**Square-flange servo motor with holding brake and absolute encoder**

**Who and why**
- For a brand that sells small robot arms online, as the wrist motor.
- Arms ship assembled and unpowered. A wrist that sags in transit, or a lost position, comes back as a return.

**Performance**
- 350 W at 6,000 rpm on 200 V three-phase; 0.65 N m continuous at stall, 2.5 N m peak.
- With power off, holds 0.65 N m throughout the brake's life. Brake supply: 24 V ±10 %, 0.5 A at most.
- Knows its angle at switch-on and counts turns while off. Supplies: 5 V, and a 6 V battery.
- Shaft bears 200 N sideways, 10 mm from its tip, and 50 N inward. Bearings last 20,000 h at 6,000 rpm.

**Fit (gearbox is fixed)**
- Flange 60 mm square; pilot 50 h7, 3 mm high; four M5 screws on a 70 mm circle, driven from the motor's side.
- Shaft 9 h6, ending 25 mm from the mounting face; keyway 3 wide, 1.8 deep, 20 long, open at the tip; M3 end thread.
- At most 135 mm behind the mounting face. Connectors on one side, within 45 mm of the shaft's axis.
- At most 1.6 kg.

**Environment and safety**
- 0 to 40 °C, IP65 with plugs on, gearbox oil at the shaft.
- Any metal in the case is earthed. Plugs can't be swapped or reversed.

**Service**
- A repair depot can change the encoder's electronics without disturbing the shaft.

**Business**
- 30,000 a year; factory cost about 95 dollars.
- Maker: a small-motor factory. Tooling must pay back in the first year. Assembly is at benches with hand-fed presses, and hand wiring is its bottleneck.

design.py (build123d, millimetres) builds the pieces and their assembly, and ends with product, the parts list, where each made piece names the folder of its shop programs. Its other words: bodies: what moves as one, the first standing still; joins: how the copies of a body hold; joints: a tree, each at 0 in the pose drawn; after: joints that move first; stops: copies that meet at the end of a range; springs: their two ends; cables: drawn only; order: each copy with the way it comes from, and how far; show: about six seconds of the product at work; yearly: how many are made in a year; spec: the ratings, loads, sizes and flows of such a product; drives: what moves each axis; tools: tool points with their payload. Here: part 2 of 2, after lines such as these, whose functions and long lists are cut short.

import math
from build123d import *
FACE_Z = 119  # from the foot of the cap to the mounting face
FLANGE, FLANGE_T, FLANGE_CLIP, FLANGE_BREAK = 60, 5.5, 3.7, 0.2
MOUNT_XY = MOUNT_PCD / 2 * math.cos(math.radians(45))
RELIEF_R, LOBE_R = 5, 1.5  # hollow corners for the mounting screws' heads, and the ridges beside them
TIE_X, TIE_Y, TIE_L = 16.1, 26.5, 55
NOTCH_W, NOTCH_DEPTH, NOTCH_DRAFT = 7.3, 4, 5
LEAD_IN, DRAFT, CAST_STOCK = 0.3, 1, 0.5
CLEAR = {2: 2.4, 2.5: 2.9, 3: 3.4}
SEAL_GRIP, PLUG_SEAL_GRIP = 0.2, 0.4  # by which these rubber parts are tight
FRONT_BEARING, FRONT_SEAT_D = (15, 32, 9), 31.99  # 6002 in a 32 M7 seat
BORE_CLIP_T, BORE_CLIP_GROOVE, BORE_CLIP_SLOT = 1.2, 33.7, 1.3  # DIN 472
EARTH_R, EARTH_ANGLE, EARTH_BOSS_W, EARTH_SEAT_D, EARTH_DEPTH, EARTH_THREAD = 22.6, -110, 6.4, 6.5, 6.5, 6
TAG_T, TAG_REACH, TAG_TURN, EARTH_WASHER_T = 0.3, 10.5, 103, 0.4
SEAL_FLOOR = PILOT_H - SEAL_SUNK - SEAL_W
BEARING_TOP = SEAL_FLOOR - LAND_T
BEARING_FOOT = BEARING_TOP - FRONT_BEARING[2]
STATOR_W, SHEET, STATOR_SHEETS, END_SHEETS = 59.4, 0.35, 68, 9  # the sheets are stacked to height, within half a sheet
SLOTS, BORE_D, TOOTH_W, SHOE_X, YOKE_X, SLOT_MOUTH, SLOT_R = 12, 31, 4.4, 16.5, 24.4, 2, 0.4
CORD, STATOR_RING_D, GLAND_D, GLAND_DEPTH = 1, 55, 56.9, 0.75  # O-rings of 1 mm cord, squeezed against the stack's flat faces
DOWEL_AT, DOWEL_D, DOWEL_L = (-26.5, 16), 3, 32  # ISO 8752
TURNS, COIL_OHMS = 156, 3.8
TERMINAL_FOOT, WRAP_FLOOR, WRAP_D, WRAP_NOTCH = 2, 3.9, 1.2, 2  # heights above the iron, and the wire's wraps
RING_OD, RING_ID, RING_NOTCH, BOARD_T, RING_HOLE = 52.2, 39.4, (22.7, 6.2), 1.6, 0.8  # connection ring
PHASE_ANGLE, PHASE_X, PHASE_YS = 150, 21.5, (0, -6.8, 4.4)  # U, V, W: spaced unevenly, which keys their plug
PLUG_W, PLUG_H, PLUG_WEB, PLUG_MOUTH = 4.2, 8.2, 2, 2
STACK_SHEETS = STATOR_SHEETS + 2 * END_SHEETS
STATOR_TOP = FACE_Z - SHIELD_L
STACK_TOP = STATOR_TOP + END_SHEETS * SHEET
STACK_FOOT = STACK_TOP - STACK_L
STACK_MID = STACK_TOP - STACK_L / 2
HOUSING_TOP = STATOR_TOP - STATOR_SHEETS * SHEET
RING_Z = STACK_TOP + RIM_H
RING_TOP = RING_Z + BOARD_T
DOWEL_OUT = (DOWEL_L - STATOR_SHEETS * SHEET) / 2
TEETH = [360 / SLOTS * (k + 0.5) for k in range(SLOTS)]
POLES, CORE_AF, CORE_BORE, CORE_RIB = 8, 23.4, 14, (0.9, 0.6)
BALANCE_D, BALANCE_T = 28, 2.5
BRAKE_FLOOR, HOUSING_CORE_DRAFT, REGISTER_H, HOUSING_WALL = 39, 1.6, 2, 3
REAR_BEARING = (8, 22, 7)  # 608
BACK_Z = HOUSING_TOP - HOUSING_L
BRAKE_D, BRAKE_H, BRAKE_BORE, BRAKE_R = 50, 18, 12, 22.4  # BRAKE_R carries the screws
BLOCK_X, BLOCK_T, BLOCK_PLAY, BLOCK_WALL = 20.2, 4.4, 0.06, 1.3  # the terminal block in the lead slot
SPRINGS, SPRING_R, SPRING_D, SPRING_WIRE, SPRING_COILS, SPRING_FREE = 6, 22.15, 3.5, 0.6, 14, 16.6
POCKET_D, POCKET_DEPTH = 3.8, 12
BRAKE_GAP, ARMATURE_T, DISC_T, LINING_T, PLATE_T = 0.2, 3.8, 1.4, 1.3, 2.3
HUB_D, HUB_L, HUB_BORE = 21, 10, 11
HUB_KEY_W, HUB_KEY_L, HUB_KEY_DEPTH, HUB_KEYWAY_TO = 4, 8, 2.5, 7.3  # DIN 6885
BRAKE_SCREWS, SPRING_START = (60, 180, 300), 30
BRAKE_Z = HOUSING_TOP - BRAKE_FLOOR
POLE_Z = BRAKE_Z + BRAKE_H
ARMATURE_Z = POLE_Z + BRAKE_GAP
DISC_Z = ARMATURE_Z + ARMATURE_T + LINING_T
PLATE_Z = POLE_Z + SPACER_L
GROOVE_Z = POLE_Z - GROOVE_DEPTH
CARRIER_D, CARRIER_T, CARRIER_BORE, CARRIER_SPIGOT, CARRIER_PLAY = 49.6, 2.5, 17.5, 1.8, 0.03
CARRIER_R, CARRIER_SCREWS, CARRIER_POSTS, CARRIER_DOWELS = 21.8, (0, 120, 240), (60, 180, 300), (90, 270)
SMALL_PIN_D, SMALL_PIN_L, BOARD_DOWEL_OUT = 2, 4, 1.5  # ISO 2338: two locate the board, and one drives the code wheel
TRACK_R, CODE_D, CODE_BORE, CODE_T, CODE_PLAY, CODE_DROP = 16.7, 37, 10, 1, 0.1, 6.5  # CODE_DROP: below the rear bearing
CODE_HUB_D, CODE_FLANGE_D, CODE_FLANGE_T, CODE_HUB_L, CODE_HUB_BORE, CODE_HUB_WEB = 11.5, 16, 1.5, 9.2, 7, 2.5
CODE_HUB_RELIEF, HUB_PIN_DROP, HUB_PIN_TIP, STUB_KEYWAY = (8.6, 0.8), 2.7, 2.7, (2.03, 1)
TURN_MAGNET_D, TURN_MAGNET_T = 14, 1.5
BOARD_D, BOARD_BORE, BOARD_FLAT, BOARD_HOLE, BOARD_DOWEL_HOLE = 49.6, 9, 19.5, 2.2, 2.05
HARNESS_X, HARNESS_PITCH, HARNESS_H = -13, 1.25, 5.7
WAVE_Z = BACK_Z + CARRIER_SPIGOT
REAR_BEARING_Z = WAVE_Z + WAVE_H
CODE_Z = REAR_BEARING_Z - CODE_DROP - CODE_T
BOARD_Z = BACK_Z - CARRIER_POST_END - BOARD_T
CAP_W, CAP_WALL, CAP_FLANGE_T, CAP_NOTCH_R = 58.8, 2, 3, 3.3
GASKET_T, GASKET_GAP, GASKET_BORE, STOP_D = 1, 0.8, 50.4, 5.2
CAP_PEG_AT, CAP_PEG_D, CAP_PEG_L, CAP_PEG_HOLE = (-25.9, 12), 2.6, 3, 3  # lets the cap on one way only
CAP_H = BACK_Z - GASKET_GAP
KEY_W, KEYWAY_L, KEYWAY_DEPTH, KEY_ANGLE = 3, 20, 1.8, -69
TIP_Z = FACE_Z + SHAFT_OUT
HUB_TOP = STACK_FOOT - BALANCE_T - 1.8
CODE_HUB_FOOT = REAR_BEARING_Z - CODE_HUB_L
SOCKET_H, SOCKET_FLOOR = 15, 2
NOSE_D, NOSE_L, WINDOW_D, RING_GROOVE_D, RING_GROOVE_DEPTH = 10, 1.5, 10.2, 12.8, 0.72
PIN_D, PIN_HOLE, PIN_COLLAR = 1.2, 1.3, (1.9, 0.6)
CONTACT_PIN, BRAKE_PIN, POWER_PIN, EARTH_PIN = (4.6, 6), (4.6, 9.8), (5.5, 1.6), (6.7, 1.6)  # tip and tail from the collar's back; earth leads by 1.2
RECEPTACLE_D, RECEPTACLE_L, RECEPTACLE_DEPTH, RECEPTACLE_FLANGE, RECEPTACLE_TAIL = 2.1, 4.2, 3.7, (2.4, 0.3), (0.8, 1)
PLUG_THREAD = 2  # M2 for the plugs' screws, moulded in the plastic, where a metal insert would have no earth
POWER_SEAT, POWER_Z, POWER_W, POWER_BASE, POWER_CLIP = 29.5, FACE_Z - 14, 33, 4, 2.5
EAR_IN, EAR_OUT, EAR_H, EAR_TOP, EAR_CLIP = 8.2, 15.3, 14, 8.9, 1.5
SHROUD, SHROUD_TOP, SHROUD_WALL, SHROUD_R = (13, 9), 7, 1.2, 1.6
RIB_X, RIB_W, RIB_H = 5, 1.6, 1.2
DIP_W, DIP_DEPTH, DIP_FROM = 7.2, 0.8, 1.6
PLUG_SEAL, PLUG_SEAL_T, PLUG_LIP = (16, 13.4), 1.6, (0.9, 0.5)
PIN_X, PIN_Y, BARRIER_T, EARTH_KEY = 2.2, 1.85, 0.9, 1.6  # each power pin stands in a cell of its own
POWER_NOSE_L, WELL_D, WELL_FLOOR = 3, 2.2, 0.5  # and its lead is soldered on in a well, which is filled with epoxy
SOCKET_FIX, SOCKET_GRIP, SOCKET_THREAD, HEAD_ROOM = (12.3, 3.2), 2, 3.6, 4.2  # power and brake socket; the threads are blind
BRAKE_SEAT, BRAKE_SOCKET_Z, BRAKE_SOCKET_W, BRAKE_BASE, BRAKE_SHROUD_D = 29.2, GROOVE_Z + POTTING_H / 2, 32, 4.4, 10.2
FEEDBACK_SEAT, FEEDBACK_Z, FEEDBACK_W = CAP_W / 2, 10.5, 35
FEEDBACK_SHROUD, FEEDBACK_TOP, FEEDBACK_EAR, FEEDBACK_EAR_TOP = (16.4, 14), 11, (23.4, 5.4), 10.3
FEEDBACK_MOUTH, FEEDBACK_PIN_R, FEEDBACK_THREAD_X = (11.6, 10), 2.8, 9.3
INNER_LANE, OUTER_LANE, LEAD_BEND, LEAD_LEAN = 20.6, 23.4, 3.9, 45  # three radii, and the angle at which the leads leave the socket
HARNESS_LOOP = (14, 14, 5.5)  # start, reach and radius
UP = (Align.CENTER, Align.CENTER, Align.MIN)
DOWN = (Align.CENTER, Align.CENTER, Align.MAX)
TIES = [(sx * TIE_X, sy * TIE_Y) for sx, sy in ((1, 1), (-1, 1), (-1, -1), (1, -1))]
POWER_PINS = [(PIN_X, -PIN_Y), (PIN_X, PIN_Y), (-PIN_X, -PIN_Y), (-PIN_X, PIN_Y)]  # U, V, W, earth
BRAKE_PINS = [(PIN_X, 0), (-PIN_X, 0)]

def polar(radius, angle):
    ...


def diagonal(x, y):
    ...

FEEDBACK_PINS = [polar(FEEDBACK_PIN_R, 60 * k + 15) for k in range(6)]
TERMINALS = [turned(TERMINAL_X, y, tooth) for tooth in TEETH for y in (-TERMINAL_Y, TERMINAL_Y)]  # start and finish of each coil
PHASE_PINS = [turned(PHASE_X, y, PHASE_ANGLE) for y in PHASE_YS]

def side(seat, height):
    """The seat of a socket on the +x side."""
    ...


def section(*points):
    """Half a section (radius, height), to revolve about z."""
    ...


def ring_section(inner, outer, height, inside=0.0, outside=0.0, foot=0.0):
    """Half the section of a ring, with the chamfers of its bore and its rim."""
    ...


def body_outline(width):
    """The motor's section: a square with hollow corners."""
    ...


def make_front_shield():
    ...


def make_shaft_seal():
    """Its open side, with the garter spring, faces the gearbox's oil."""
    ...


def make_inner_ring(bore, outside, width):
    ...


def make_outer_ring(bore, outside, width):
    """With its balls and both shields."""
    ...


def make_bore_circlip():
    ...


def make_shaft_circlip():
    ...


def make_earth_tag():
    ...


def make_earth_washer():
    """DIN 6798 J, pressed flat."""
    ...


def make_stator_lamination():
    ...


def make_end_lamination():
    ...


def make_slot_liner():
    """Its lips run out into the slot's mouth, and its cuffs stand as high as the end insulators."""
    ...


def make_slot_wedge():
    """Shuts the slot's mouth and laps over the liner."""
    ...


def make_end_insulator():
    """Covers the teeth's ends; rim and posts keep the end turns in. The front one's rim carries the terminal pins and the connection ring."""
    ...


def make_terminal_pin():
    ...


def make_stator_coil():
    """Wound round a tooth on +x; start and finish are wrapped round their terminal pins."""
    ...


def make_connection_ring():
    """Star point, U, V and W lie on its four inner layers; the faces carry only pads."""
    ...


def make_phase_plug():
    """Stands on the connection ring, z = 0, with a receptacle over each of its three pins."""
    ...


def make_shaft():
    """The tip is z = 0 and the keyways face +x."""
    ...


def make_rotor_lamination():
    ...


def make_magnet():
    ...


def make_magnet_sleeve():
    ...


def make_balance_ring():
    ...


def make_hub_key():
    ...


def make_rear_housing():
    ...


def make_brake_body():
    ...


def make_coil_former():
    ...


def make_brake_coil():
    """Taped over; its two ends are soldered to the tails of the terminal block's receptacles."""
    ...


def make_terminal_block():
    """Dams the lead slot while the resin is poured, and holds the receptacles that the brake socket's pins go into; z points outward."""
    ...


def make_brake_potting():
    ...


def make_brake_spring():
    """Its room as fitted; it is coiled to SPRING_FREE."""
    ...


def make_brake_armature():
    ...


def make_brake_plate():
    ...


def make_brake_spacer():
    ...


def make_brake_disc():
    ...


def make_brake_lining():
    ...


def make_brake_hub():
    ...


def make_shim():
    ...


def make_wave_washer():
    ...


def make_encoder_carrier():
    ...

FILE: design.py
def make_encoder_hub():
    """Its top, z = 0, bears on the rear bearing's inner ring; its pin, on +x, runs in the shaft's last keyway."""
    bore, spigot, (relief, deep) = CODE_HUB_BORE / 2, (CODE_BORE - CODE_PLAY) / 2, CODE_HUB_RELIEF
    with BuildPart() as hub:
        revolve(section((relief / 2, 0), (CODE_HUB_D / 2, 0), (CODE_HUB_D / 2, CODE_FLANGE_T - CODE_DROP), (CODE_FLANGE_D / 2, CODE_FLANGE_T - CODE_DROP),
                        (CODE_FLANGE_D / 2, -CODE_DROP), (spigot, -CODE_DROP), (spigot, -CODE_HUB_L), (CLEAR[3] / 2, -CODE_HUB_L),
                        (CLEAR[3] / 2, CODE_HUB_WEB - CODE_HUB_L), (bore, CODE_HUB_WEB - CODE_HUB_L), (bore, -deep - LEAD_IN), (bore + LEAD_IN, -deep),
                        (relief / 2, -deep)), Axis.Z)
        with Locations(side(0, -HUB_PIN_DROP).location):
            Cylinder(SMALL_PIN_D / 2, CODE_HUB_D, align=UP, mode=Mode.SUBTRACT)
    return hub.part


def make_turn_magnet():
    with BuildPart() as magnet:
        revolve(ring_section(CODE_BORE, TURN_MAGNET_D, TURN_MAGNET_T), Axis.Z)
    return magnet.part


def make_code_disc():
    with BuildPart() as disc:
        revolve(ring_section(CODE_BORE, CODE_D, CODE_T, inside=0.15), Axis.Z)
    return disc.part


def board_outline():
    """The flat clears the feedback socket's pins."""
    with BuildSketch() as outline:
        Circle(BOARD_D / 2)
        with Locations((BOARD_FLAT, 0)):
            Rectangle(10, BOARD_D, align=(Align.MIN, Align.CENTER), mode=Mode.SUBTRACT)
    return outline.sketch


def make_encoder_board():
    """Fitted upside down: its parts face the cap, and the receiver on its back faces the disc."""
    with BuildPart() as board:
        with BuildSketch():
            add(board_outline())
            Circle(BOARD_BORE / 2, mode=Mode.SUBTRACT)
            with Locations(*[polar(CARRIER_R, a) for a in CARRIER_POSTS]):
                Circle(BOARD_HOLE / 2, mode=Mode.SUBTRACT)
            with Locations(*[polar(CARRIER_R, a) for a in CARRIER_DOWELS]):
                Circle(BOARD_DOWEL_HOLE / 2, mode=Mode.SUBTRACT)
        extrude(amount=BOARD_T)
    return board.part


def make_receiver():
    with BuildPart() as chip:
        Box(4, 4, 0.6, align=UP)
        with Locations((0, 0, 0.6)):
            Box(3.2, 3.2, 0.3, align=UP)
    return chip.part


def make_harness_socket():
    with BuildPart() as socket:
        Box(3.7, 9.25, 4.7, align=UP)
        with GridLocations(0, 11, 1, 2):
            Box(2.6, 2, 0.3, align=UP)  # solder tabs
        with Locations((0, 0, 1.7)):
            Box(2.7, 8.05, 3, align=UP, mode=Mode.SUBTRACT)
            with Locations((1.6, 0)):
                Box(1, 5, 3, align=UP, mode=Mode.SUBTRACT)  # keyway
    return socket.part


def make_harness_plug():
    with BuildPart() as plug:
        with Locations((0, 0, 1.7)):
            Box(2.72, 8.07, HARNESS_H - 1.7, align=UP)
            with Locations((1.5, 0)):
                Box(0.6, 4.9, HARNESS_H - 1.7, align=UP)  # key
    return plug.part


def cup_outline(inset):
    """The cap's cup, which stands back from the four screws and the hollow corners."""
    reach = 20
    with BuildSketch() as outline:
        Rectangle(CAP_W - 2 * inset, CAP_W - 2 * inset)
        for (x, y), r in (((MOUNT_XY, MOUNT_XY), RELIEF_R + 0.3), ((TIE_X, TIE_Y), CAP_NOTCH_R)):
            with GridLocations(2 * x + reach, 2 * y + reach, 2, 2):
                RectangleRounded(reach + 2 * (r + inset), reach + 2 * (r + inset), r + inset, mode=Mode.SUBTRACT)
    return outline.sketch


def make_encoder_cap():
    """Its foot is z = 0."""
    with BuildPart() as cap:
        with BuildSketch(Plane.XY.offset(CAP_H)):
            add(cup_outline(0))
        extrude(amount=-CAP_H, taper=DRAFT)
        fillet(cap.faces().sort_by(Axis.Z)[0].edges(), 1)
        with BuildSketch(Plane.XY.offset(CAP_H)):
            add(body_outline(CAP_W))
        extrude(amount=-CAP_FLANGE_T, taper=DRAFT)
        with Locations(side(FEEDBACK_SEAT, CAP_WALL).location):  # flat seat of the feedback socket
            Box(FEEDBACK_W + 0.6, CAP_H - CAP_WALL, 1, align=(Align.CENTER, Align.MIN, Align.MAX))
        with BuildSketch(Plane.XY.offset(CAP_H)):
            add(cup_outline(CAP_WALL))
        room = extrude(amount=CAP_WALL - CAP_H, taper=DRAFT, mode=Mode.PRIVATE)
        add(room.fillet(0.5, room.faces().sort_by(Axis.Z)[0].edges()), mode=Mode.SUBTRACT)
        with BuildSketch(Plane.XY.offset(CAP_H)):  # the keying peg, on a rib of the wall
            with Locations((CAP_PEG_AT[0] - CAP_WALL / 4, CAP_PEG_AT[1])):
                SlotCenterToCenter(CAP_WALL / 2, CAP_PEG_D)
        extrude(amount=CAP_WALL - CAP_H, taper=-0.5)
        with Locations((*CAP_PEG_AT, CAP_H)):
            Cone(CAP_PEG_D / 2, CAP_PEG_D / 2 - 0.2, CAP_PEG_L, align=UP)
        with Locations(*[(*at, CAP_H) for at in TIES]):
            Cylinder(STOP_D / 2, GASKET_GAP, align=UP)  # sets the gasket's squeeze
            Cylinder(CLEAR[3] / 2, 2 * CAP_FLANGE_T, mode=Mode.SUBTRACT)
        with Locations(side(FEEDBACK_SEAT, FEEDBACK_Z).location):
            Cylinder(WINDOW_D / 2, 3, align=DOWN, mode=Mode.SUBTRACT)
    return cap.part


def gasket_outline():
    with BuildSketch() as outline:
        add(body_outline(CAP_W))
        with GridLocations(2 * TIE_X + 20, 2 * TIE_Y + 20, 2, 2):
            RectangleRounded(20 + STOP_D + 0.2, 20 + STOP_D + 0.2, STOP_D / 2 + 0.1, mode=Mode.SUBTRACT)
    return outline.sketch


def make_cap_gasket():
    with BuildPart() as gasket:
        with BuildSketch():
            add(gasket_outline())
            Circle(GASKET_BORE / 2, mode=Mode.SUBTRACT)
            with Locations(CAP_PEG_AT):
                Circle(CAP_PEG_HOLE / 2, mode=Mode.SUBTRACT)
        extrude(amount=GASKET_T)
    return gasket.part


# ---------------------------------------------------------------- sockets

def socket_back(blank, pins, nose=NOSE_L, wells=False):
    """What the three sockets share: a nose into the motor, the O-ring's groove round it, and the pins' holes."""
    with BuildPart() as socket:
        add(blank)
        revolve(ring_section(NOSE_D, RING_GROOVE_D, RING_GROOVE_DEPTH), Axis.Z, mode=Mode.SUBTRACT)
        revolve(section((0, 0), (NOSE_D / 2, 0), (NOSE_D / 2, LEAD_IN - nose), (NOSE_D / 2 - LEAD_IN, -nose), (0, -nose)), Axis.Z)
        with Locations(*[(*at, -nose) for at in pins]):
            Cylinder(PIN_HOLE / 2, nose + SOCKET_FLOOR, align=UP, mode=Mode.SUBTRACT)
            if wells:
                Cylinder(WELL_D / 2, nose + WELL_FLOOR, align=UP, mode=Mode.SUBTRACT)
    return socket.part


def shroud_outline():
    """The power socket's shroud with its two keying ribs."""
    with BuildSketch() as outline:
        RectangleRounded(*SHROUD, SHROUD_R / 2)
        with Locations((0, SHROUD[1] / 2)), GridLocations(2 * RIB_X, 0, 2, 1):
            Rectangle(RIB_W, 2 * RIB_H)
    return outline.sketch


def make_power_socket():
    with BuildPart() as socket:
        with BuildSketch() as base:
            Rectangle(POWER_W, SOCKET_H)
            chamfer(base.vertices(), POWER_CLIP)
        extrude(amount=POWER_BASE, taper=DRAFT)
        with BuildSketch(Plane.XY.offset(POWER_BASE)) as ears:
            with GridLocations(EAR_IN + EAR_OUT, 0, 2, 1):
                Rectangle(EAR_OUT - EAR_IN, EAR_H)
            chamfer([v for v in ears.vertices() if abs(v.X) > EAR_OUT - 0.01], EAR_CLIP)
            fillet(ears.vertices(), 0.4)
        extrude(amount=EAR_TOP - POWER_BASE, taper=DRAFT)
        with BuildSketch(Plane.XY.offset(POWER_BASE)):
            add(shroud_outline())
        extrude(amount=SHROUD_TOP - POWER_BASE, taper=0.5)
        with BuildSketch(Plane.XY.offset(SHROUD_TOP)) as cells:  # the earth pin's cell has a corner filled, which stops a reversed plug at the mouth
            Rectangle(SHROUD[0] - 2 * SHROUD_WALL, SHROUD[1] - 2 * SHROUD_WALL)
            chamfer(cells.vertices().sort_by_distance(POWER_PINS[3])[0], EARTH_KEY)
            Rectangle(BARRIER_T, SHROUD[1], mode=Mode.SUBTRACT)
            Rectangle(SHROUD[0], BARRIER_T, mode=Mode.SUBTRACT)
            fillet(cells.vertices(), 0.4)
        extrude(amount=SOCKET_FLOOR - SHROUD_TOP, taper=DRAFT, mode=Mode.SUBTRACT)
        with Locations((0, SOCKET_H / 2, DIP_FROM)):
            Box(DIP_W, 2 * DIP_DEPTH, POWER_BASE - DIP_FROM, align=UP, mode=Mode.SUBTRACT)
        with Locations(*diagonal(*SOCKET_FIX)):  # its own screws, sunk in the ears
            Cylinder(CLEAR[2] / 2, SOCKET_GRIP, align=UP, mode=Mode.SUBTRACT)
            with Locations((0, 0, SOCKET_GRIP)):
                Cone(HEAD_ROOM / 2, HEAD_ROOM / 2 + 0.1, EAR_TOP - SOCKET_GRIP, align=UP, mode=Mode.SUBTRACT)
        with Locations(*[(x, -y, EAR_TOP) for x, y in diagonal(*SOCKET_FIX)]):
            Cylinder(PLUG_THREAD / 2, EAR_TOP - SOCKET_FLOOR, align=DOWN, mode=Mode.SUBTRACT)
    return socket_back(socket.part, POWER_PINS, POWER_NOSE_L, wells=True)


def make_plug_seal():
    with BuildPart() as seal:
        with BuildSketch():
            RectangleRounded(*PLUG_SEAL, 1)
            offset(shroud_outline(), -PLUG_SEAL_GRIP / 2, mode=Mode.SUBTRACT)
        extrude(amount=PLUG_SEAL_T)
        with BuildSketch(Plane.XY.offset(PLUG_SEAL_T)):  # leaves a lip round the rim
            RectangleRounded(PLUG_SEAL[0] - 2 * PLUG_LIP[0], PLUG_SEAL[1] - 2 * PLUG_LIP[0], 0.5)
        extrude(amount=-PLUG_LIP[1], mode=Mode.SUBTRACT)
    return seal.part


def make_brake_socket():
    """The plug seats on its base, over the sunk screws, and is sealed by an O-ring round the shroud."""
    mouth = BRAKE_SHROUD_D / 2 - SHROUD_WALL
    with BuildPart() as socket:
        with BuildSketch():
            RectangleRounded(BRAKE_SOCKET_W, SOCKET_H, 2)
        extrude(amount=BRAKE_BASE, taper=DRAFT)
        with BuildSketch(Plane.XY.offset(BRAKE_BASE)):
            Circle(BRAKE_SHROUD_D / 2)
        extrude(amount=SHROUD_TOP - BRAKE_BASE, taper=0.5)
        with BuildSketch(Plane.XY.offset(SHROUD_TOP)):
            Circle(mouth)
        extrude(amount=SOCKET_FLOOR - SHROUD_TOP, taper=DRAFT, mode=Mode.SUBTRACT)
        with Locations((0, mouth - RIB_H / 4, SOCKET_FLOOR)):
            Cone(RIB_H, RIB_H - 0.1, SHROUD_TOP - SOCKET_FLOOR, align=UP)  # key
        with Locations(*[(*xy, BRAKE_BASE) for xy in diagonal(*SOCKET_FIX)]):
            CounterBoreHole(CLEAR[2] / 2, HEAD_ROOM / 2, BRAKE_BASE - SOCKET_GRIP, BRAKE_BASE)
        with Locations(*[(x, -y) for x, y in diagonal(*SOCKET_FIX)]):
            Cylinder(PLUG_THREAD / 2, BRAKE_BASE, align=UP, mode=Mode.SUBTRACT)
    return socket_back(socket.part, BRAKE_PINS)


def make_feedback_socket():
    with BuildPart() as socket:
        with BuildSketch():
            RectangleRounded(FEEDBACK_W, SOCKET_H, 3)
        extrude(amount=SOCKET_FLOOR, taper=DRAFT)
        for size, top in ((FEEDBACK_SHROUD, FEEDBACK_TOP), (FEEDBACK_EAR, FEEDBACK_EAR_TOP)):
            with BuildSketch(Plane.XY.offset(SOCKET_FLOOR)):
                RectangleRounded(*size, 1.2)
            extrude(amount=top - SOCKET_FLOOR, taper=DRAFT)
        with BuildSketch(Plane.XY.offset(FEEDBACK_TOP)) as mouth:
            Rectangle(*FEEDBACK_MOUTH)
            chamfer(mouth.vertices().group_by(Axis.Y)[-1], 1.5)  # key
            fillet(mouth.vertices(), 0.6)
        extrude(amount=SOCKET_FLOOR - FEEDBACK_TOP, taper=DRAFT, mode=Mode.SUBTRACT)
        with Locations((0, 0, SOCKET_FLOOR)), GridLocations(2 * FEEDBACK_THREAD_X, 0, 2, 1):
            Cylinder(PLUG_THREAD / 2, FEEDBACK_TOP, align=UP, mode=Mode.SUBTRACT)
    return socket_back(socket.part, FEEDBACK_PINS)


def pin_profile(tip, tail):
    """The collar's back is z = 0."""
    r, (collar, high) = PIN_D / 2, PIN_COLLAR
    return [(0, -tail), (r - 0.2, -tail), (r, 0.3 - tail), (r, 0), (collar / 2, 0), (collar / 2, high), (r, high), (r, tip - 0.6), (r - 0.3, tip), (0, tip)]


def headed_pin(tip, tail):
    with BuildPart() as pin:
        revolve(section(*pin_profile(tip, tail)), Axis.Z)
    return pin.part


def make_contact_pin():
    return headed_pin(*CONTACT_PIN)


def make_brake_pin():
    return headed_pin(*BRAKE_PIN)


def make_power_pin():
    return headed_pin(*POWER_PIN)


def make_earth_pin():
    return headed_pin(*EARTH_PIN)


def make_receptacle():
    """Its mouth is z = 0; the spring fingers in its bore are drawn on the pin."""
    r, bore, (flange, thick), (tail, long) = RECEPTACLE_D / 2, PIN_D / 2 - 0.01, RECEPTACLE_FLANGE, RECEPTACLE_TAIL
    with BuildPart() as receptacle:
        revolve(section((0, -RECEPTACLE_DEPTH), (bore, -RECEPTACLE_DEPTH), (bore, -LEAD_IN), (bore + LEAD_IN, 0), (flange / 2, 0), (flange / 2, -thick), (r, -thick),
                        (r, -RECEPTACLE_L), (tail / 2, -RECEPTACLE_L), (tail / 2, -RECEPTACLE_L - long), (0, -RECEPTACLE_L - long)), Axis.Z)
    return receptacle.part


# ---------------------------------------------------------------- standard parts

def make_cap_screw(d, length):
    """ISO 4762."""
    head, key = {2: (3.8, 1.5), 2.5: (4.5, 2), 3: (5.5, 2.5)}[d]
    with BuildPart() as screw:
        Cylinder(head / 2, d, align=UP)
        fillet(screw.edges().sort_by(Axis.Z)[-1], 0.12 * d)
        Cylinder(d / 2, length, align=DOWN)
        chamfer(screw.edges().sort_by(Axis.Z)[0], 0.12 * d)
        with BuildSketch(Plane.XY.offset(d)):
            RegularPolygon(key / 2, 6, major_radius=False)
        extrude(amount=-0.55 * d, mode=Mode.SUBTRACT)
    return screw.part


def make_button_screw(length):
    """ISO 7380, M2.5."""
    with BuildPart() as screw:
        with BuildSketch(Plane.XZ):
            with BuildLine():
                Polyline((1, 1.4), (0, 1.4), (0, -length), (0.95, -length), (1.25, 0.3 - length), (1.25, 0), (2.35, 0), (2.35, 0.2))
                RadiusArc((1, 1.4), (2.35, 0.2), 2.6)
            make_face()
        revolve(axis=Axis.Z)
        with BuildSketch(Plane.XY.offset(1.4)):
            RegularPolygon(0.75, 6, major_radius=False)
        extrude(amount=-0.9, mode=Mode.SUBTRACT)
    return screw.part


def make_o_ring(bore):
    with BuildPart() as ring:
        Torus((bore + CORD) / 2, CORD / 2)
    return ring.part


def make_dowel():
    """A slotted spring pin, as closed by its holes."""
    with BuildPart() as dowel:
        revolve(ring_section(DOWEL_D - 1.2, DOWEL_D, DOWEL_L, outside=LEAD_IN), Axis.Z)
        Box(DOWEL_D, 0.36, DOWEL_L, align=(Align.MIN, Align.CENTER, Align.MIN), mode=Mode.SUBTRACT)
    return dowel.part


def make_small_pin():
    with BuildPart() as pin:
        Cylinder(SMALL_PIN_D / 2, SMALL_PIN_L, align=UP)
        chamfer(pin.edges().filter_by(GeomType.CIRCLE), 0.2)
    return pin.part


# ---------------------------------------------------------------- assembly

def at(z, turn=0, xy=(0, 0)):
    return Location((*xy, z), (0, 0, turn))


def under(z, xy=(0, 0)):
    """Upside down, at that height."""
    return Location((*xy, z), (180, 0, 0))


def on(seat, xy, z):
    return seat * Location((*xy, z))


POWER = side(POWER_SEAT, POWER_Z).location
BRAKE = side(BRAKE_SEAT, BRAKE_SOCKET_Z).location
FEEDBACK = side(FEEDBACK_SEAT, FEEDBACK_Z).location
BLOCK = side(BLOCK_X, BRAKE_SOCKET_Z).location
EARTH_AT, TAG_Z = polar(EARTH_R, EARTH_ANGLE), FACE_Z - EARTH_DEPTH - EARTH_WASHER_T - TAG_T
EARTH_TAG = at(TAG_Z, EARTH_ANGLE + TAG_TURN, EARTH_AT)
POWER_PIN_Z = WELL_FLOOR - PIN_COLLAR[1]  # these pins go in from the back, with their leads on
POWER_PIN_PLACES = [*[on(POWER, xy, POWER_PIN_Z) for xy in POWER_PINS[:3]], *[at(RING_TOP, 0, xy) for xy in PHASE_PINS]]
RECEPTACLE_PLACES = [*[under(RING_TOP + PLUG_MOUTH, xy) for xy in PHASE_PINS], *[on(BLOCK, xy, BLOCK_T) for xy in BRAKE_PINS]]
O_RING_PLACES = [*[on(seat, (0, 0), RING_GROOVE_DEPTH / 2) for seat in (POWER, BRAKE, FEEDBACK)], on(BRAKE, (0, 0), BRAKE_BASE + CORD / 2)]
SPRING_SPOTS = [polar(SPRING_R, SPRING_START + 360 / SPRINGS * k) for k in range(SPRINGS)]

if __name__ == "__main__":
    stator_lamination, end_lamination, rotor_lamination = make_stator_lamination(), make_end_lamination(), make_rotor_lamination()

    liner, wedge, insulator, coil, terminal = make_slot_liner(), make_slot_wedge(), make_end_insulator(), make_stator_coil(), make_terminal_pin()
    magnet, balance_ring, spring, spacer, lining = make_magnet(), make_balance_ring(), make_brake_spring(), make_brake_spacer(), make_brake_lining()
    contact_pin, brake_pin, power_pin, receptacle = make_contact_pin(), make_brake_pin(), make_power_pin(), make_receptacle()
    small_pin, stator_o_ring, socket_o_ring = make_small_pin(), make_o_ring(STATOR_RING_D), make_o_ring(NOSE_D)
    tie_screw, plate_screw = make_cap_screw(3, TIE_L), make_button_screw(16)
    m3x8, m2_5x8, m2_5x6, m2x6, m2x5 = make_cap_screw(3, 8), make_cap_screw(2.5, 8), make_cap_screw(2.5, 6), make_cap_screw(2, 6), make_cap_screw(2, 5)
    assembly = Compound(children=[
        at(FACE_Z) * make_front_shield(),  # Front shield-1
        at(FACE_Z + SEAL_FLOOR) * make_shaft_seal(),  # Shaft seal-1
        at(FACE_Z + BEARING_FOOT) * make_outer_ring(*FRONT_BEARING),  # Front bearing outer ring-1
        at(FACE_Z + BEARING_FOOT) * make_inner_ring(*FRONT_BEARING),  # Front bearing inner ring-1
        at(FACE_Z + BEARING_FOOT - BORE_CLIP_T) * make_bore_circlip(),  # Bore circlip-1
        at(FACE_Z + BEARING_TOP, KEY_ANGLE) * make_shaft_circlip(),  # Shaft circlip-1
        at(TAG_Z + TAG_T, 0, EARTH_AT) * make_earth_washer(),  # Earth washer-1
        EARTH_TAG * make_earth_tag(),  # Earth tag-1
        under(TAG_Z, EARTH_AT) * make_cap_screw(3, 6),  # Earth screw-1
        *[at(FACE_Z - NOTCH_DEPTH, 0, xy) * tie_screw for xy in TIES],  # Tie screw
        at(HOUSING_TOP - DOWEL_OUT, 0, DOWEL_AT) * make_dowel(),  # Dowel-1
        *[at(z) * stator_o_ring for z in (STATOR_TOP + GLAND_DEPTH / 2, HOUSING_TOP - GLAND_DEPTH / 2)],  # Stator O-ring
        *[at(HOUSING_TOP + k * SHEET) * stator_lamination for k in range(STATOR_SHEETS)],  # Stator lamination
        *[at(z + k * SHEET) * end_lamination for z in (STACK_FOOT, STATOR_TOP) for k in range(END_SHEETS)],  # End lamination
        *[at(STACK_MID, 360 / SLOTS * k) * liner for k in range(SLOTS)],  # Slot liner
        *[at(STACK_MID, 360 / SLOTS * k) * wedge for k in range(SLOTS)],  # Slot wedge
        *[place * insulator for place in (at(STACK_TOP), under(STACK_FOOT))],  # End insulator
        *[at(STACK_TOP + TERMINAL_FOOT, 0, xy) * terminal for xy in TERMINALS],  # Terminal pin
        *[at(STACK_MID, tooth) * coil for tooth in TEETH],  # Stator coil
        at(RING_Z) * make_connection_ring(),  # Connection ring-1
        at(RING_TOP, PHASE_ANGLE, polar(PHASE_X, PHASE_ANGLE)) * make_phase_plug(),  # Phase plug-1
        at(TIP_Z, KEY_ANGLE) * make_shaft(),  # Shaft-1
        *[at(z, KEY_ANGLE) * balance_ring for z in (STACK_TOP, STACK_FOOT - BALANCE_T)],  # Balance ring
        *[at(STACK_TOP - (k + 1) * SHEET, KEY_ANGLE) * rotor_lamination for k in range(STACK_SHEETS)],  # Rotor lamination
        *[at(STACK_FOOT, KEY_ANGLE + 360 / POLES * k) * magnet for k in range(POLES)],  # Rotor magnet
        at(STACK_FOOT) * make_magnet_sleeve(),  # Magnet sleeve-1
        at(HUB_TOP - HUB_L / 2, KEY_ANGLE, polar(HUB_BORE / 2 - HUB_KEY_DEPTH, KEY_ANGLE)) * make_hub_key(),  # Hub key-1
        at(HUB_TOP - HUB_L, KEY_ANGLE) * make_brake_hub(),  # Brake hub-1
        at(HOUSING_TOP) * make_rear_housing(),  # Rear housing-1
        at(BRAKE_Z) * make_brake_body(),  # Brake body-1
        at(GROOVE_Z) * make_coil_former(),  # Coil former-1
        at(GROOVE_Z) * make_brake_coil(),  # Brake coil-1
        BLOCK * make_terminal_block(),  # Terminal block-1
        at(GROOVE_Z) * make_brake_potting(),  # Brake potting-1
        *[at(POLE_Z - POCKET_DEPTH, 0, xy) * spring for xy in SPRING_SPOTS],  # Brake spring
        *[at(POLE_Z, 0, polar(BRAKE_R, a)) * spacer for a in BRAKE_SCREWS],  # Brake spacer
        at(ARMATURE_Z) * make_brake_armature(),  # Brake armature-1
        at(DISC_Z, KEY_ANGLE) * make_brake_disc(),  # Brake disc-1
        *[place * lining for place in (under(DISC_Z), at(DISC_Z + DISC_T))],  # Brake lining
        at(PLATE_Z) * make_brake_plate(),  # Brake plate-1
        *[at(PLATE_Z + PLATE_T, 0, polar(BRAKE_R, a)) * plate_screw for a in BRAKE_SCREWS],  # Plate screw
        *[under(BRAKE_Z - HOUSING_WALL, polar(BRAKE_R, a)) * m2_5x8 for a in BRAKE_SCREWS],  # Brake screw
        at(REAR_BEARING_Z + REAR_BEARING[2]) * make_shim(),  # Shim-1
        at(REAR_BEARING_Z) * make_outer_ring(*REAR_BEARING),  # Rear bearing outer ring-1
        at(REAR_BEARING_Z) * make_inner_ring(*REAR_BEARING),  # Rear bearing inner ring-1
        at(WAVE_Z) * make_wave_washer(),  # Wave washer-1
        at(BACK_Z) * make_encoder_carrier(),  # Encoder carrier-1
        *[at(BOARD_Z + BOARD_T - BOARD_DOWEL_OUT, 0, polar(CARRIER_R, a)) * small_pin for a in CARRIER_DOWELS],  # Board dowel
        *[under(BACK_Z - CARRIER_T, polar(CARRIER_R, a)) * m2_5x6 for a in CARRIER_SCREWS],  # Carrier screw
        at(REAR_BEARING_Z, KEY_ANGLE) * make_encoder_hub(),  # Encoder hub-1
        at(REAR_BEARING_Z, KEY_ANGLE) * side(HUB_PIN_TIP, -HUB_PIN_DROP).location * make_small_pin(),  # Hub pin-1
        at(CODE_Z) * make_code_disc(),  # Code disc-1
        at(CODE_Z - TURN_MAGNET_T) * make_turn_magnet(),  # Turn magnet-1
        under(CODE_HUB_FOOT) * make_cap_screw(3, 10),  # Hub screw-1
        under(BOARD_Z + BOARD_T) * make_encoder_board(),  # Encoder board-1
        at(BOARD_Z + BOARD_T, 0, (0, TRACK_R)) * make_receiver(),  # Encoder receiver-1
        under(BOARD_Z, (HARNESS_X, 0)) * make_harness_socket(),  # Harness socket-1
        under(BOARD_Z, (HARNESS_X, 0)) * make_harness_plug(),  # Harness plug-1
        *[under(BOARD_Z, polar(CARRIER_R, a)) * m2x6 for a in CARRIER_POSTS],  # Board screw
        at(CAP_H - (GASKET_T - GASKET_GAP) / 2) * make_cap_gasket(),  # Cap gasket-1
        at(0) * make_encoder_cap(),  # Encoder cap-1
        *[under(CAP_H - CAP_FLANGE_T, xy) * m3x8 for xy in TIES],  # Cap screw
        POWER * make_power_socket(),  # Power socket-1
        on(POWER, (0, 0), POWER_BASE) * make_plug_seal(),  # Plug seal-1
        BRAKE * make_brake_socket(),  # Brake socket-1
        FEEDBACK * make_feedback_socket(),  # Feedback socket-1
        *[place * power_pin for place in POWER_PIN_PLACES],  # Power pin
        on(POWER, POWER_PINS[3], POWER_PIN_Z) * make_earth_pin(),  # Earth pin-1
        *[on(BRAKE, xy, SOCKET_FLOOR) * brake_pin for xy in BRAKE_PINS],  # Brake pin
        *[on(FEEDBACK, xy, SOCKET_FLOOR) * contact_pin for xy in FEEDBACK_PINS],  # Contact pin
        *[place * receptacle for place in RECEPTACLE_PLACES],  # Receptacle
        *[place * socket_o_ring for place in O_RING_PLACES],  # Socket O-ring
        *[on(seat, xy, SOCKET_GRIP) * m2x5 for seat in (POWER, BRAKE) for xy in diagonal(*SOCKET_FIX)],  # Socket screw
    ])


# ---------------------------------------------------------------- product

def copies(name, count, first=1):
    return [f"{name}-{k}" for k in range(first, first + count)]


def made(folder, material, finish, **more):
    return {"folder": folder, "material": material, "finish": finish, **more}


def bought(name, material, finish, grams, **more):
    return {"bought": name, "material": material, "finish": finish, "grams": grams, **more}


def screw(name):
    return {"bought": name, "finish": "blackened steel"}


def put(names, way=None, travel=20, **more):
    return {"put": [names] if isinstance(names, str) else names, **({"from": list(way), "travel": travel} if way else {}), **more}


def lead(d, colour, *stations):
    return {"d": d, "finish": f"{colour} plastic", "through": [["frame", list(point), list(way)] for point, way in stations]}


def round_boss(angle, z, radius):
    """A lead's station on its way round the bearing boss, away from the power socket."""
    return (*polar(radius, angle), z), (*polar(1, angle + math.copysign(90, angle)), 0)


def off_socket(xy):
    """A lead leaves its well, and bends up and to its own side, clear of the connection ring."""
    (across, up), nose = polar(1, 90 - math.copysign(LEAD_LEAN, xy[0])), POWER_SEAT - POWER_NOSE_L
    return [((POWER_SEAT + POWER_PIN_Z - POWER_PIN[1], xy[0], POWER_Z + xy[1]), (-1, 0, 0)), ((nose, xy[0], POWER_Z + xy[1]), (-1, 0, 0)),
            ((nose - LEAD_BEND, xy[0] + LEAD_BEND * across, POWER_Z + xy[1] + LEAD_BEND * up), (0, across, up))]


def into_plug(xy, hand):
    """A lead that has come round the boss on that hand bends down into its receptacle."""
    radius, top = math.hypot(*xy), RING_TOP + PLUG_H
    angle = math.degrees(math.atan2(xy[1], xy[0]) - hand * LEAD_BEND / radius)
    return [round_boss(angle % (360 * hand), top + LEAD_BEND, radius), ((*xy, top), REAR), ((*xy, RING_TOP + PLUG_MOUTH + RECEPTACLE_L + RECEPTACLE_TAIL[1]), REAR)]


def power_ways():
    """U and W run near the boss, V and earth outside them; W passes under the earth screw."""
    low, high, top = POWER_Z + 3, POWER_Z + 6.5, RING_TOP + PLUG_H + LEAD_BEND
    return [[round_boss(40, low, INNER_LANE), round_boss(115, top - 0.5, INNER_LANE), *into_plug(PHASE_PINS[0], 1)],
            [round_boss(40, high, OUTER_LANE), *into_plug(PHASE_PINS[1], 1)],
            [round_boss(-40, low, INNER_LANE), round_boss(-85, low - 2, INNER_LANE), round_boss(-125, low - 2, INNER_LANE), *into_plug(PHASE_PINS[2], -1)],
            [round_boss(-32, high, OUTER_LANE), round_boss(-72, TAG_Z - LEAD_BEND - 0.3, OUTER_LANE), (EARTH_EYE, FRONT)]]


def harness_way(y):
    """A loop on the cap's floor lets the cap swing aside while the plug is pulled."""
    (x, reach, r), z = HARNESS_LOOP, CAP_WALL + 1
    return [((x, y, z), (-1, 0, 0)), *[((x - r + y, along, z), (0, 1, 0)) for along in (r, reach)], ((x - 2 * r, reach + r + y, z), (-1, 0, 0)),
            *[((x - 3 * r - y, along, z), (0, -1, 0)) for along in (reach, r)], ((x - 4 * r, y, z), (-1, 0, 0)),
            ((HARNESS_X + BOARD_Z - HARNESS_H - z, y, z), (-1, 0, 0)), ((HARNESS_X, y, BOARD_Z - HARNESS_H), FRONT)]


def feedback_tail(xy):
    return (FEEDBACK_SEAT + SOCKET_FLOOR - CONTACT_PIN[1], xy[0], FEEDBACK_Z + xy[1]), (-1, 0, 0)


FRONT, REAR, SIDE, INSIDE = (0, 0, 1), (0, 0, -1), (1, 0, 0), (-1, 0, 0)
STATOR_STACK = copies("End lamination", END_SHEETS) + copies("Stator lamination", STATOR_SHEETS) + copies("End lamination", END_SHEETS, END_SHEETS + 1)
ROTOR_STACK = copies("Rotor lamination", STACK_SHEETS)
SOCKET_PINS = {"Power socket-1": [*copies("Power pin", 3), "Earth pin-1"], "Brake socket-1": copies("Brake pin", 2), "Feedback socket-1": copies("Contact pin", 6)}
RING_PINS, TERMINAL_PINS = copies("Power pin", 3, 4), copies("Terminal pin", 2 * SLOTS)
RECEPTACLES = {"Phase plug-1": copies("Receptacle", 3), "Terminal block-1": copies("Receptacle", 2, 4)}
EARTH_EYE = tuple((EARTH_TAG * Location((TAG_REACH, 0, 0))).position)
HARNESS_CORES = ("red", "black", "blue", "white", "orange", "green")  # pins 1 to 6: 5 V, 0 V, SD, SDN, 6 V backup, shield
HARNESS_YS = [(2.5 - k) * HARNESS_PITCH for k in range(len(HARNESS_CORES))]  # the board is upside down, so its pin 1 lies toward +y
HARNESS_WAYS = sorted(FEEDBACK_PINS, reverse=True)


def socket_steps(name, k, pins_from=SIDE):
    return [put(name), put(SOCKET_PINS[name], pins_from), put(f"Socket O-ring-{k}", INSIDE, 12)]


product = {
    "name": "Square flange servo motor, 60 mm, 350 W, with holding brake and absolute encoder",
    "yearly": 30000,
    "pieces": {
        "Front shield": made("front_shield", "aluminium A380", "machined aluminium", inside="black paint"),  # black all over but for its machined faces
        "Rear housing": made("rear_housing", "aluminium A380", "black paint"),
        "Stator lamination": made("stator_lamination", "electrical steel M270-35A", "black paint"),
        "End lamination": made("end_lamination", "electrical steel M270-35A", "steel"),
        "End insulator": made("end_insulator", "PBT-GF30 V0", "white plastic"),
        "Connection ring": made("connection_ring", "FR4", "green"),
        "Phase plug": made("phase_plug", "PBT-GF30 V0", "white plastic"),
        "Shaft": made("shaft", "steel C45", "bright steel"),
        "Rotor lamination": made("rotor_lamination", "electrical steel M270-35A", "steel"),
        "Magnet sleeve": made("magnet_sleeve", "stainless steel 304", "stainless steel"),
        "Balance ring": made("balance_ring", "brass C260", "brass"),
        "Brake hub": made("brake_hub", "steel C45", "steel"),
        "Brake body": made("brake_body", "cold-heading steel C10C", "zinc steel"),
        "Coil former": made("coil_former", "PBT-GF30 V0", "white plastic"),
        "Terminal block": made("terminal_block", "PBT-GF30 V0", "white plastic"),
        "Brake spring": made("brake_spring", "spring steel", "steel"),
        "Brake spacer": made("brake_spacer", "stainless steel 304", "stainless steel"),
        "Brake armature": made("brake_armature", "steel DC01", "grey phosphated steel"),
        "Brake disc": made("brake_disc", "stainless steel 304", "stainless steel"),
        "Brake lining": made("brake_lining", "bakelite", "brown plastic"),
        "Brake plate": made("brake_plate", "steel DC01", "grey phosphated steel"),
        "Encoder carrier": made("encoder_carrier", "aluminium A380", "aluminium"),
        "Encoder hub": made("encoder_hub", "aluminium 6061-T6", "aluminium"),
        "Encoder board": made("encoder_board", "FR4", "green"),
        "Encoder cap": made("encoder_cap", "PBT-GF30 V0", "#c0201c plastic"),
        "Cap gasket": made("cap_gasket", "rubber NBR", "black rubber"),
        "Power socket": made("power_socket", "PBT-GF30 V0", "#3c3e46 plastic"),
        "Plug seal": made("plug_seal", "rubber NBR", "black rubber"),
        "Brake socket": made("brake_socket", "PBT-GF30 V0", "black plastic"),
        "Feedback socket": made("feedback_socket", "PBT-GF30 V0", "black plastic"),
        "Contact pin": made("contact_pin", "brass C260", "gold"),
        "Brake pin": made("brake_pin", "brass C260", "gold"),
        "Power pin": made("power_pin", "brass C260", "gold"),
        "Earth pin": made("earth_pin", "brass C260", "gold"),
        "Shaft seal": bought("rotary shaft seal 15 x 26 x 5, type A, FKM", "rubber FKM", "black rubber", 4),
        "Front bearing outer ring": {"bought": "BEARING 6002"},
        "Front bearing inner ring": {"bought": "BEARING 6002"},
        "Rear bearing outer ring": {"bought": "BEARING 608"},
        "Rear bearing inner ring": {"bought": "BEARING 608"},
        "Bore circlip": bought("bore circlip DIN 472 32 x 1.2, groove 33.7 x 1.3", "spring steel", "blackened spring steel", 2.3, flexible=True),
        "Shaft circlip": bought("shaft circlip DIN 471 15 x 1, groove 14.3 x 1.1", "spring steel", "blackened spring steel", 0.7, flexible=True),
        "Wave washer": bought("wave spring washer for bearing 608, 21.6 x 17.8 x 0.25, free height 2, 25 N at 1.2", "spring steel", "bright steel", 0.3, flexible=True),
        "Shim": bought("shim ring 8 x 14 x 1, steel, DIN 988", "steel", "bright steel", 0.81),
        "Hub key": bought("parallel key DIN6885 A 4 x 4 x 8, steel C45", "steel C45", "bright steel", 0.9),
        "Slot liner": bought("aramid insulating paper 0.25 mm, class H, folded into the slot", "card", "#e6dcb8 plastic", 0.25, flexible=True),
        "Slot wedge": bought("aramid slot wedge strip 0.4 mm, class H", "card", "#e6dcb8 plastic", 0.05, flexible=True),
        "Terminal pin": bought("bobbin terminal pin 0.6 x 6, knurled, tinned", "phosphor bronze", "tinned", 0.015),
        "Stator coil": bought(f"enamelled copper winding wire 0.28 mm, grade 2, {TURNS} turns, {COIL_OHMS} ohm", "copper", "copper", 7.4),
        "Receptacle": bought("pin receptacle for 1.2 mm pins, with solder tail, gold-plated, 12 A", "brass", "gold", 0.09),
        "Rotor magnet": bought("sintered NdFeB magnet N42SH, loaf section 8.6 x 2.9 x 30.1, crown R10, nickel-plated", "neodymium", "nickel", 5),
        "Brake coil": bought("enamelled copper winding wire 0.2 mm, 1260 turns, 72 ohm, 24 V 8 W", "copper", "copper", 37),
        "Brake potting": bought("epoxy potting resin, class F", "resin", "black plastic", 1.2),
        "Code disc": bought("glass code disc 37 x 10 x 1, reflecting chrome tracks, 512 lines and absolute code", "glass", "clear", 2.5),
        "Turn magnet": bought("bonded NdFeB ring magnet 14 x 10 x 1.5, magnetised across", "neodymium", "dark grey plastic", 0.7),
        "Encoder receiver": bought("reflective absolute encoder chip, photodiode array with its own regulated light source, SPI, DFN-8 4 x 4, 3.3 V",
                                   "epoxy", "black plastic", 0.1),
        "Harness socket": bought("board connector Molex PicoBlade 53398-0671, 6 way, 1 A", "PA6", "white plastic", 0.2),
        "Harness plug": bought("crimp plug Molex PicoBlade 51021-0600, 6 way, 1 A", "PA6", "white plastic", 0.1),
        "Earth tag": bought("solder tag M3, straight", "brass, tinned", "tinned", 0.1),
        "Earth washer": bought("toothed lock washer DIN 6798 J 3.2, zinc-plated", "spring steel", "zinc steel", 0.06),
        "Earth screw": {"bought": "ISO4762 M3x6", "finish": "zinc steel"},
        "Dowel": bought("slotted spring pin ISO 8752 3 x 32, heavy duty, 6.32 kN", "spring steel", "bright steel", 1.06, flexible=True),
        "Board dowel": {"bought": "ISO2338 2x4"},
        "Hub pin": {"bought": "ISO2338 2x4"},
        "Stator O-ring": {"bought": "ORING 55x1", "material": "rubber NBR", "finish": "black rubber"},
        "Socket O-ring": {"bought": "ORING 10x1", "material": "rubber NBR", "finish": "black rubber"},
        # but for the tie screws, which carry the earth, these machine screws are set with thread-locking compound, which is not listed as a join
        "Tie screw": screw("ISO4762 M3x55"),
        "Plate screw": screw("ISO7380 M2.5x16"),
        "Brake screw": screw("ISO4762 M2.5x8"),
        "Carrier screw": screw("ISO4762 M2.5x6"),
        "Hub screw": {"bought": "ISO4762 M3x10 A4", "finish": "stainless steel"},  # non-magnetic, so that it doesn't lead the brake's stray flux to the turn counter
        "Board screw": screw("ISO4762 M2x6"),
        "Cap screw": screw("ISO4762 M3x8"),
        "Socket screw": screw("ISO4762 M2x5"),
    },
    "bodies": {
        "frame": [],
        # disc and linings turn with the rotor, but float along the hub's square by the brake's gap
        "rotor": ["Shaft-1", "Front bearing inner ring-1", "Rear bearing inner ring-1", "Shaft circlip-1", *copies("Balance ring", 2), *ROTOR_STACK,
                  *copies("Rotor magnet", POLES), "Magnet sleeve-1", "Hub key-1", "Brake hub-1", "Brake disc-1", *copies("Brake lining", 2),
                  "Shim-1", "Encoder hub-1", "Hub pin-1", "Code disc-1", "Turn magnet-1", "Hub screw-1"],
        "armature": ["Brake armature-1"],
    },
    "joins": [
        # laser seams in the four notches make the stack one earthed conductor; impregnating varnish, drawn in under vacuum, then bonds and seals its sheets
        *[[a, b, kind] for kind in ("weld", "glue") for a, b in zip(STATOR_STACK, STATOR_STACK[1:])],
        *[["Dowel-1", name, "press"] for name in ("Front shield-1", "Rear housing-1", *copies("Stator lamination", STATOR_SHEETS))],  # it bites into bare holes
        *[[a, b, "glue"] for a, b in zip(ROTOR_STACK, ROTOR_STACK[1:])],  # the strip's bonding varnish, baked
        ["End insulator-1", STATOR_STACK[-1], "glue"], ["End insulator-2", STATOR_STACK[0], "glue"],  # impregnating varnish
        *[[name, "End insulator-1", "glue"] for name in copies("Slot liner", SLOTS) + copies("Stator coil", SLOTS)],  # varnished to the whole stator
        *[[wedge, liner, "glue"] for wedge, liner in zip(copies("Slot wedge", SLOTS), copies("Slot liner", SLOTS))],
        *[[name, "End insulator-1", "press"] for name in TERMINAL_PINS],  # knurled; the holes are drawn at the knurl's size
        *[[name, f"Stator coil-{k // 2 + 1}", "solder"] for k, name in enumerate(TERMINAL_PINS)],
        *[[name, "Connection ring-1", "solder"] for name in TERMINAL_PINS + RING_PINS],
        *[[name, holder, "glue"] for holder in RECEPTACLES for name in RECEPTACLES[holder]],  # epoxy
        # the receptacles' spring fingers grip their pins, and are pulled off by hand
        *[[name, pin, "press"] for name, pin in zip(copies("Receptacle", 5), RING_PINS + SOCKET_PINS["Brake socket-1"])],
        ["Front bearing inner ring-1", "Shaft-1", "press"], ["Rear bearing inner ring-1", "Shaft-1", "press"],
        *[[name, "Shaft-1", "glue"] for name in [*copies("Balance ring", 2), *ROTOR_STACK, "Brake hub-1"]],  # retaining compound takes the play out of tab and key
        # the epoxy that carries the magnets' torque lies on the core's flats, across all its laminations
        *[[name, other, "glue"] for name in copies("Rotor magnet", POLES) for other in ("Balance ring-1", "Magnet sleeve-1")],
        ["Shaft seal-1", "Front shield-1", "press"], ["Front bearing outer ring-1", "Front shield-1", "press"],
        ["Brake coil-1", "Coil former-1", "linked"], ["Coil former-1", "Brake body-1", "glue"],
        ["Coil former-1", "Brake potting-1", "glue"], ["Brake potting-1", "Brake body-1", "glue"], ["Terminal block-1", "Brake body-1", "glue"],
        *[[name, "Brake coil-1", "solder"] for name in RECEPTACLES["Terminal block-1"]],
        *[[name, "Brake disc-1", "glue"] for name in copies("Brake lining", 2)],
        ["Code disc-1", "Encoder hub-1", "glue"], ["Turn magnet-1", "Encoder hub-1", "glue"],  # the disc is centred by its track while the glue sets
        ["Hub pin-1", "Encoder hub-1", "press"], *[[name, "Encoder carrier-1", "press"] for name in copies("Board dowel", 2)],
        ["Encoder receiver-1", "Encoder board-1", "solder"], ["Harness socket-1", "Encoder board-1", "solder"],
        ["Harness plug-1", "Harness socket-1", "press"],  # a friction lock that the fingers undo
        *[[name, socket, "glue"] for socket in SOCKET_PINS for name in SOCKET_PINS[socket]],  # epoxy, which seals them too
        ["Feedback socket-1", "Encoder cap-1", "glue"],  # epoxy on roughened faces, clamped while it sets
        ["Plug seal-1", "Power socket-1", "press"], ["Socket O-ring-4", "Brake socket-1", "press"],  # stretched over the shrouds
    ],
    "joints": [
        {"name": "shaft", "type": "hinge", "on": "frame", "moves": "rotor", "at": [0, 0, FACE_Z], "axis": [0, 0, 1], "after": {"brake": BRAKE_GAP}},
        # 102 N of springs hold 1.3 N m, and 0.74 N m if friction falls to 0.2; the play is 0.9 degrees.
        # The coil's 420 ampere-turns pull 310 N across the gap; at 110 C and 21.6 V, 210 N, and 120 N with the linings worn by 0.1.
        {"name": "brake", "type": "slide", "on": "frame", "moves": "armature", "at": [0, 0, ARMATURE_Z], "axis": [0, 0, -1], "range": [0, BRAKE_GAP]},
    ],
    "stops": [
        {"joint": "brake", "at": 0, "between": ["Brake armature-1", "Brake lining-1"]},
        {"joint": "brake", "at": BRAKE_GAP, "between": ["Brake armature-1", "Brake body-1"]},
    ],
    "springs": [{"copy": name, "from": ["frame", [*xy, POLE_Z - POCKET_DEPTH]], "to": ["armature", [*xy, ARMATURE_Z]]}
                for name, xy in zip(copies("Brake spring", SPRINGS), SPRING_SPOTS)],
    "drives": [
        # with the magnets at 100 C and the iron's saturation, the winding gives 0.68 N m at 3 A and 2.53 N m at 12 A
        {"joint": "shaft", "by": ["Stator coil-1", "Rotor magnet-1"], "rated": 0.65, "peak": 2.5, "speed": 36000, "brake": True},
    ],
    "tools": [{"on": "Shaft-1", "at": [0, 0, TIP_Z], "payload_kg": 5}],
    # Supplies, all from the robot's controller, which fuses them, and whose stop circuit cuts motor current and brake supply so that the springs close the brake:
    #   motor    200 V three-phase, 3 A, 12 A peak: power socket, three 0.35 mm2 PTFE leads, phase plug, connection ring, twelve coils in star;
    #            the amplifier guards the winding by its current-time limit
    #   earth    the long pin, its lead, and a tag on the shield's bare seat; dowel and tie screws go on to the welded stack and the rear housing
    #   brake    24 V, 0.33 A: the brake socket's pins go straight into the receptacles on the brake coil
    #   encoder  5 V, 0.1 A, and 6 V backup: feedback socket, six-wire harness (with the RS-485 pair and the shield), encoder board
    # The power socket is wired on the bench; plug and tag pass through its window, and the leads let the shield stand 30 off while the plug goes on
    "cables": [
        *[lead(1.2, colour, *off_socket(xy), *way) for colour, xy, way in zip(("red", "white", "black", "green"), POWER_PINS, power_ways())],
        *[lead(0.6, colour, feedback_tail(xy), ((20, y, 7 + xy[1] / 2), (-1, 0, -1.5)), *harness_way(y))
          for colour, xy, y in zip(HARNESS_CORES, HARNESS_WAYS, HARNESS_YS)],
    ],
    # the rear bearing goes in behind the brake, so a brake is changed by drawing the housing and that bearing off together
    "order": [
        {"group": "stack", "steps": [put(STATOR_STACK[0]), *[put(name, FRONT, 2) for name in STATOR_STACK[1:]]]},
        {"group": "ring", "steps": [put("Connection ring-1"), put(RING_PINS, FRONT, 5)]},
        {"group": "stator", "steps": [
            put("@stack"), put("Dowel-1", FRONT, 40), put("End insulator-2", REAR, 5), put(copies("Slot liner", SLOTS), FRONT, 40), put("End insulator-1", FRONT, 5),
            put(TERMINAL_PINS, FRONT, 5), put(copies("Stator coil", SLOTS), in_place="wound"), put(copies("Slot wedge", SLOTS), FRONT, 40), put("@ring", FRONT, 10)]},

        {"group": "rotor", "steps": [
            put("Shaft-1"), put("Balance ring-1", REAR, 80), *[put(name, REAR, 80) for name in ROTOR_STACK],
            *[put(name, (*polar(1, KEY_ANGLE + 360 / POLES * k), 0), 10) for k, name in enumerate(copies("Rotor magnet", POLES))],
            put("Magnet sleeve-1", REAR, 80), put("Balance ring-2", REAR, 50), put("Hub key-1", (*polar(1, KEY_ANGLE), 0), 15), put("Brake hub-1", REAR, 50)]},
        {"group": "brake coil", "steps": [put("Coil former-1"), put("Brake coil-1", in_place="wound")]},
        {"group": "block", "steps": [put("Terminal block-1"), put(RECEPTACLES["Terminal block-1"], SIDE, 10)]},
        {"group": "brake disc", "steps": [put("Brake disc-1"), put("Brake lining-1", REAR, 5), put("Brake lining-2", FRONT, 5)]},
        {"group": "brake", "steps": [
            put("Brake body-1"), put("@brake coil", FRONT), put("@block", SIDE, 10), put("Brake potting-1", in_place="poured"),
            put(copies("Brake spring", SPRINGS), FRONT), put(copies("Brake spacer", 3), FRONT), put("Brake armature-1", FRONT), put("@brake disc", FRONT),
            put("Brake plate-1", FRONT), put(copies("Plate screw", 3), FRONT)]},
        {"group": "carrier", "steps": [put("Encoder carrier-1"), put(copies("Board dowel", 2), REAR, 5)]},
        {"group": "code wheel", "steps": [
            put("Encoder hub-1"), put("Hub pin-1", (*polar(1, KEY_ANGLE), 0), 5), put("Code disc-1", REAR, 5), put("Turn magnet-1", REAR, 5)]},
        {"group": "board", "steps": [put("Encoder board-1"), put("Encoder receiver-1", FRONT, 5), put("Harness socket-1", REAR, 5)]},
        {"group": "power socket", "steps": [*socket_steps("Power socket-1", 1, INSIDE), put("Plug seal-1", SIDE, 10)]},
        {"group": "brake socket", "steps": [*socket_steps("Brake socket-1", 2), put("Socket O-ring-4", SIDE, 10)]},
        {"group": "feedback socket", "steps": socket_steps("Feedback socket-1", 3)},
        {"group": "cap", "steps": [put("Encoder cap-1"), put("@feedback socket", SIDE, 10), put("Cap gasket-1", FRONT, 5)]},
        {"group": "phase plug", "steps": [put("Phase plug-1"), put(RECEPTACLES["Phase plug-1"], REAR, 10)]},
        {"group": "front end", "steps": [
            put("Front shield-1"), put(["Front bearing outer ring-1", "Front bearing inner ring-1"], REAR, 30), put("Bore circlip-1", REAR),
            put("@power socket", SIDE, 10), put(copies("Socket screw", 2), SIDE),
            put("Earth washer-1", REAR, 30), put("Earth tag-1", REAR, 30), put("Earth screw-1", REAR, 30), put("Stator O-ring-1", REAR, 5)]},
        # the bare rotor stands on an anvil, and a sleeve through the seal's bore presses on the inner ring alone
        {"group": "drive end", "steps": [put("@rotor"), put("@front end", FRONT, 55), put("Shaft circlip-1", FRONT, 40)]},
        {"group": "rear end", "steps": [
            put("Rear housing-1"), put("@brake", FRONT, 45), put(copies("Brake screw", 3), REAR),
            put("@brake socket", SIDE, 12), put(copies("Socket screw", 2, 3), SIDE), put("Stator O-ring-2", FRONT, 5)]},
        {"group": "plugged stator", "steps": [put("@stator"), put("@phase plug", FRONT, 10)]},  # held 30 off the shield, within the leads' reach
        put("@drive end"),  # flange down: the nest backs the flange and the shaft's step, and holds the shaft upright and by its keyway
        put("@plugged stator", REAR, 100),
        # a square mandrel has centred and clocked the disc to suit the keyway; 24 V frees it as the hub's lead-in meets it
        put("@rear end", REAR, 60),
        put(copies("Tie screw", 4), FRONT, 60),
        put("Shim-1", REAR),
        put(["Rear bearing outer ring-1", "Rear bearing inner ring-1"], REAR),
        put("Wave washer-1", REAR),
        put("@carrier", REAR),
        put(copies("Carrier screw", 3), REAR),
        put("@code wheel", REAR),
        put("Hub screw-1", REAR),
        put("@board", REAR),
        put(copies("Board screw", 3), REAR),
        put("Harness plug-1", REAR, 10),
        put("@cap", REAR, 25),
        put(copies("Cap screw", 4), REAR, 25),
        put("Shaft seal-1", FRONT, 35),
    ],
    "show": [
        {"move": {"brake": BRAKE_GAP}, "seconds": 0.4},
        {"move": {"shaft": 720}, "seconds": 2.2},
        {"move": {"shaft": 630}, "seconds": 0.6},
        {"move": {"shaft": 540}, "seconds": 0.6},
        {"move": {"shaft": 0}, "seconds": 1.8},
        {"move": {"brake": 0}, "seconds": 0.4},
    ],
    "spec": {
        "grams": 1400, "volts": 200, "watts": 350, "ip": 65, "size": [None, FLANGE, TIP_Z],  # IP65 with the three plugs on
        "mates": [["Front shield-1", "PCD 70"], ["Shaft-1", "M3"]],
        "loads": [{"on": "Shaft-1", "newtons": 200, "way": [1, 0, 0], "at": [0, 0, TIP_Z - KEYWAY_L / 2]},
                  {"on": "Shaft-1", "newtons": 50, "way": [0, 0, -1], "at": [0, 0, TIP_Z]}, {"joint": "shaft", "newton_metres": 2.5}],
    },
}
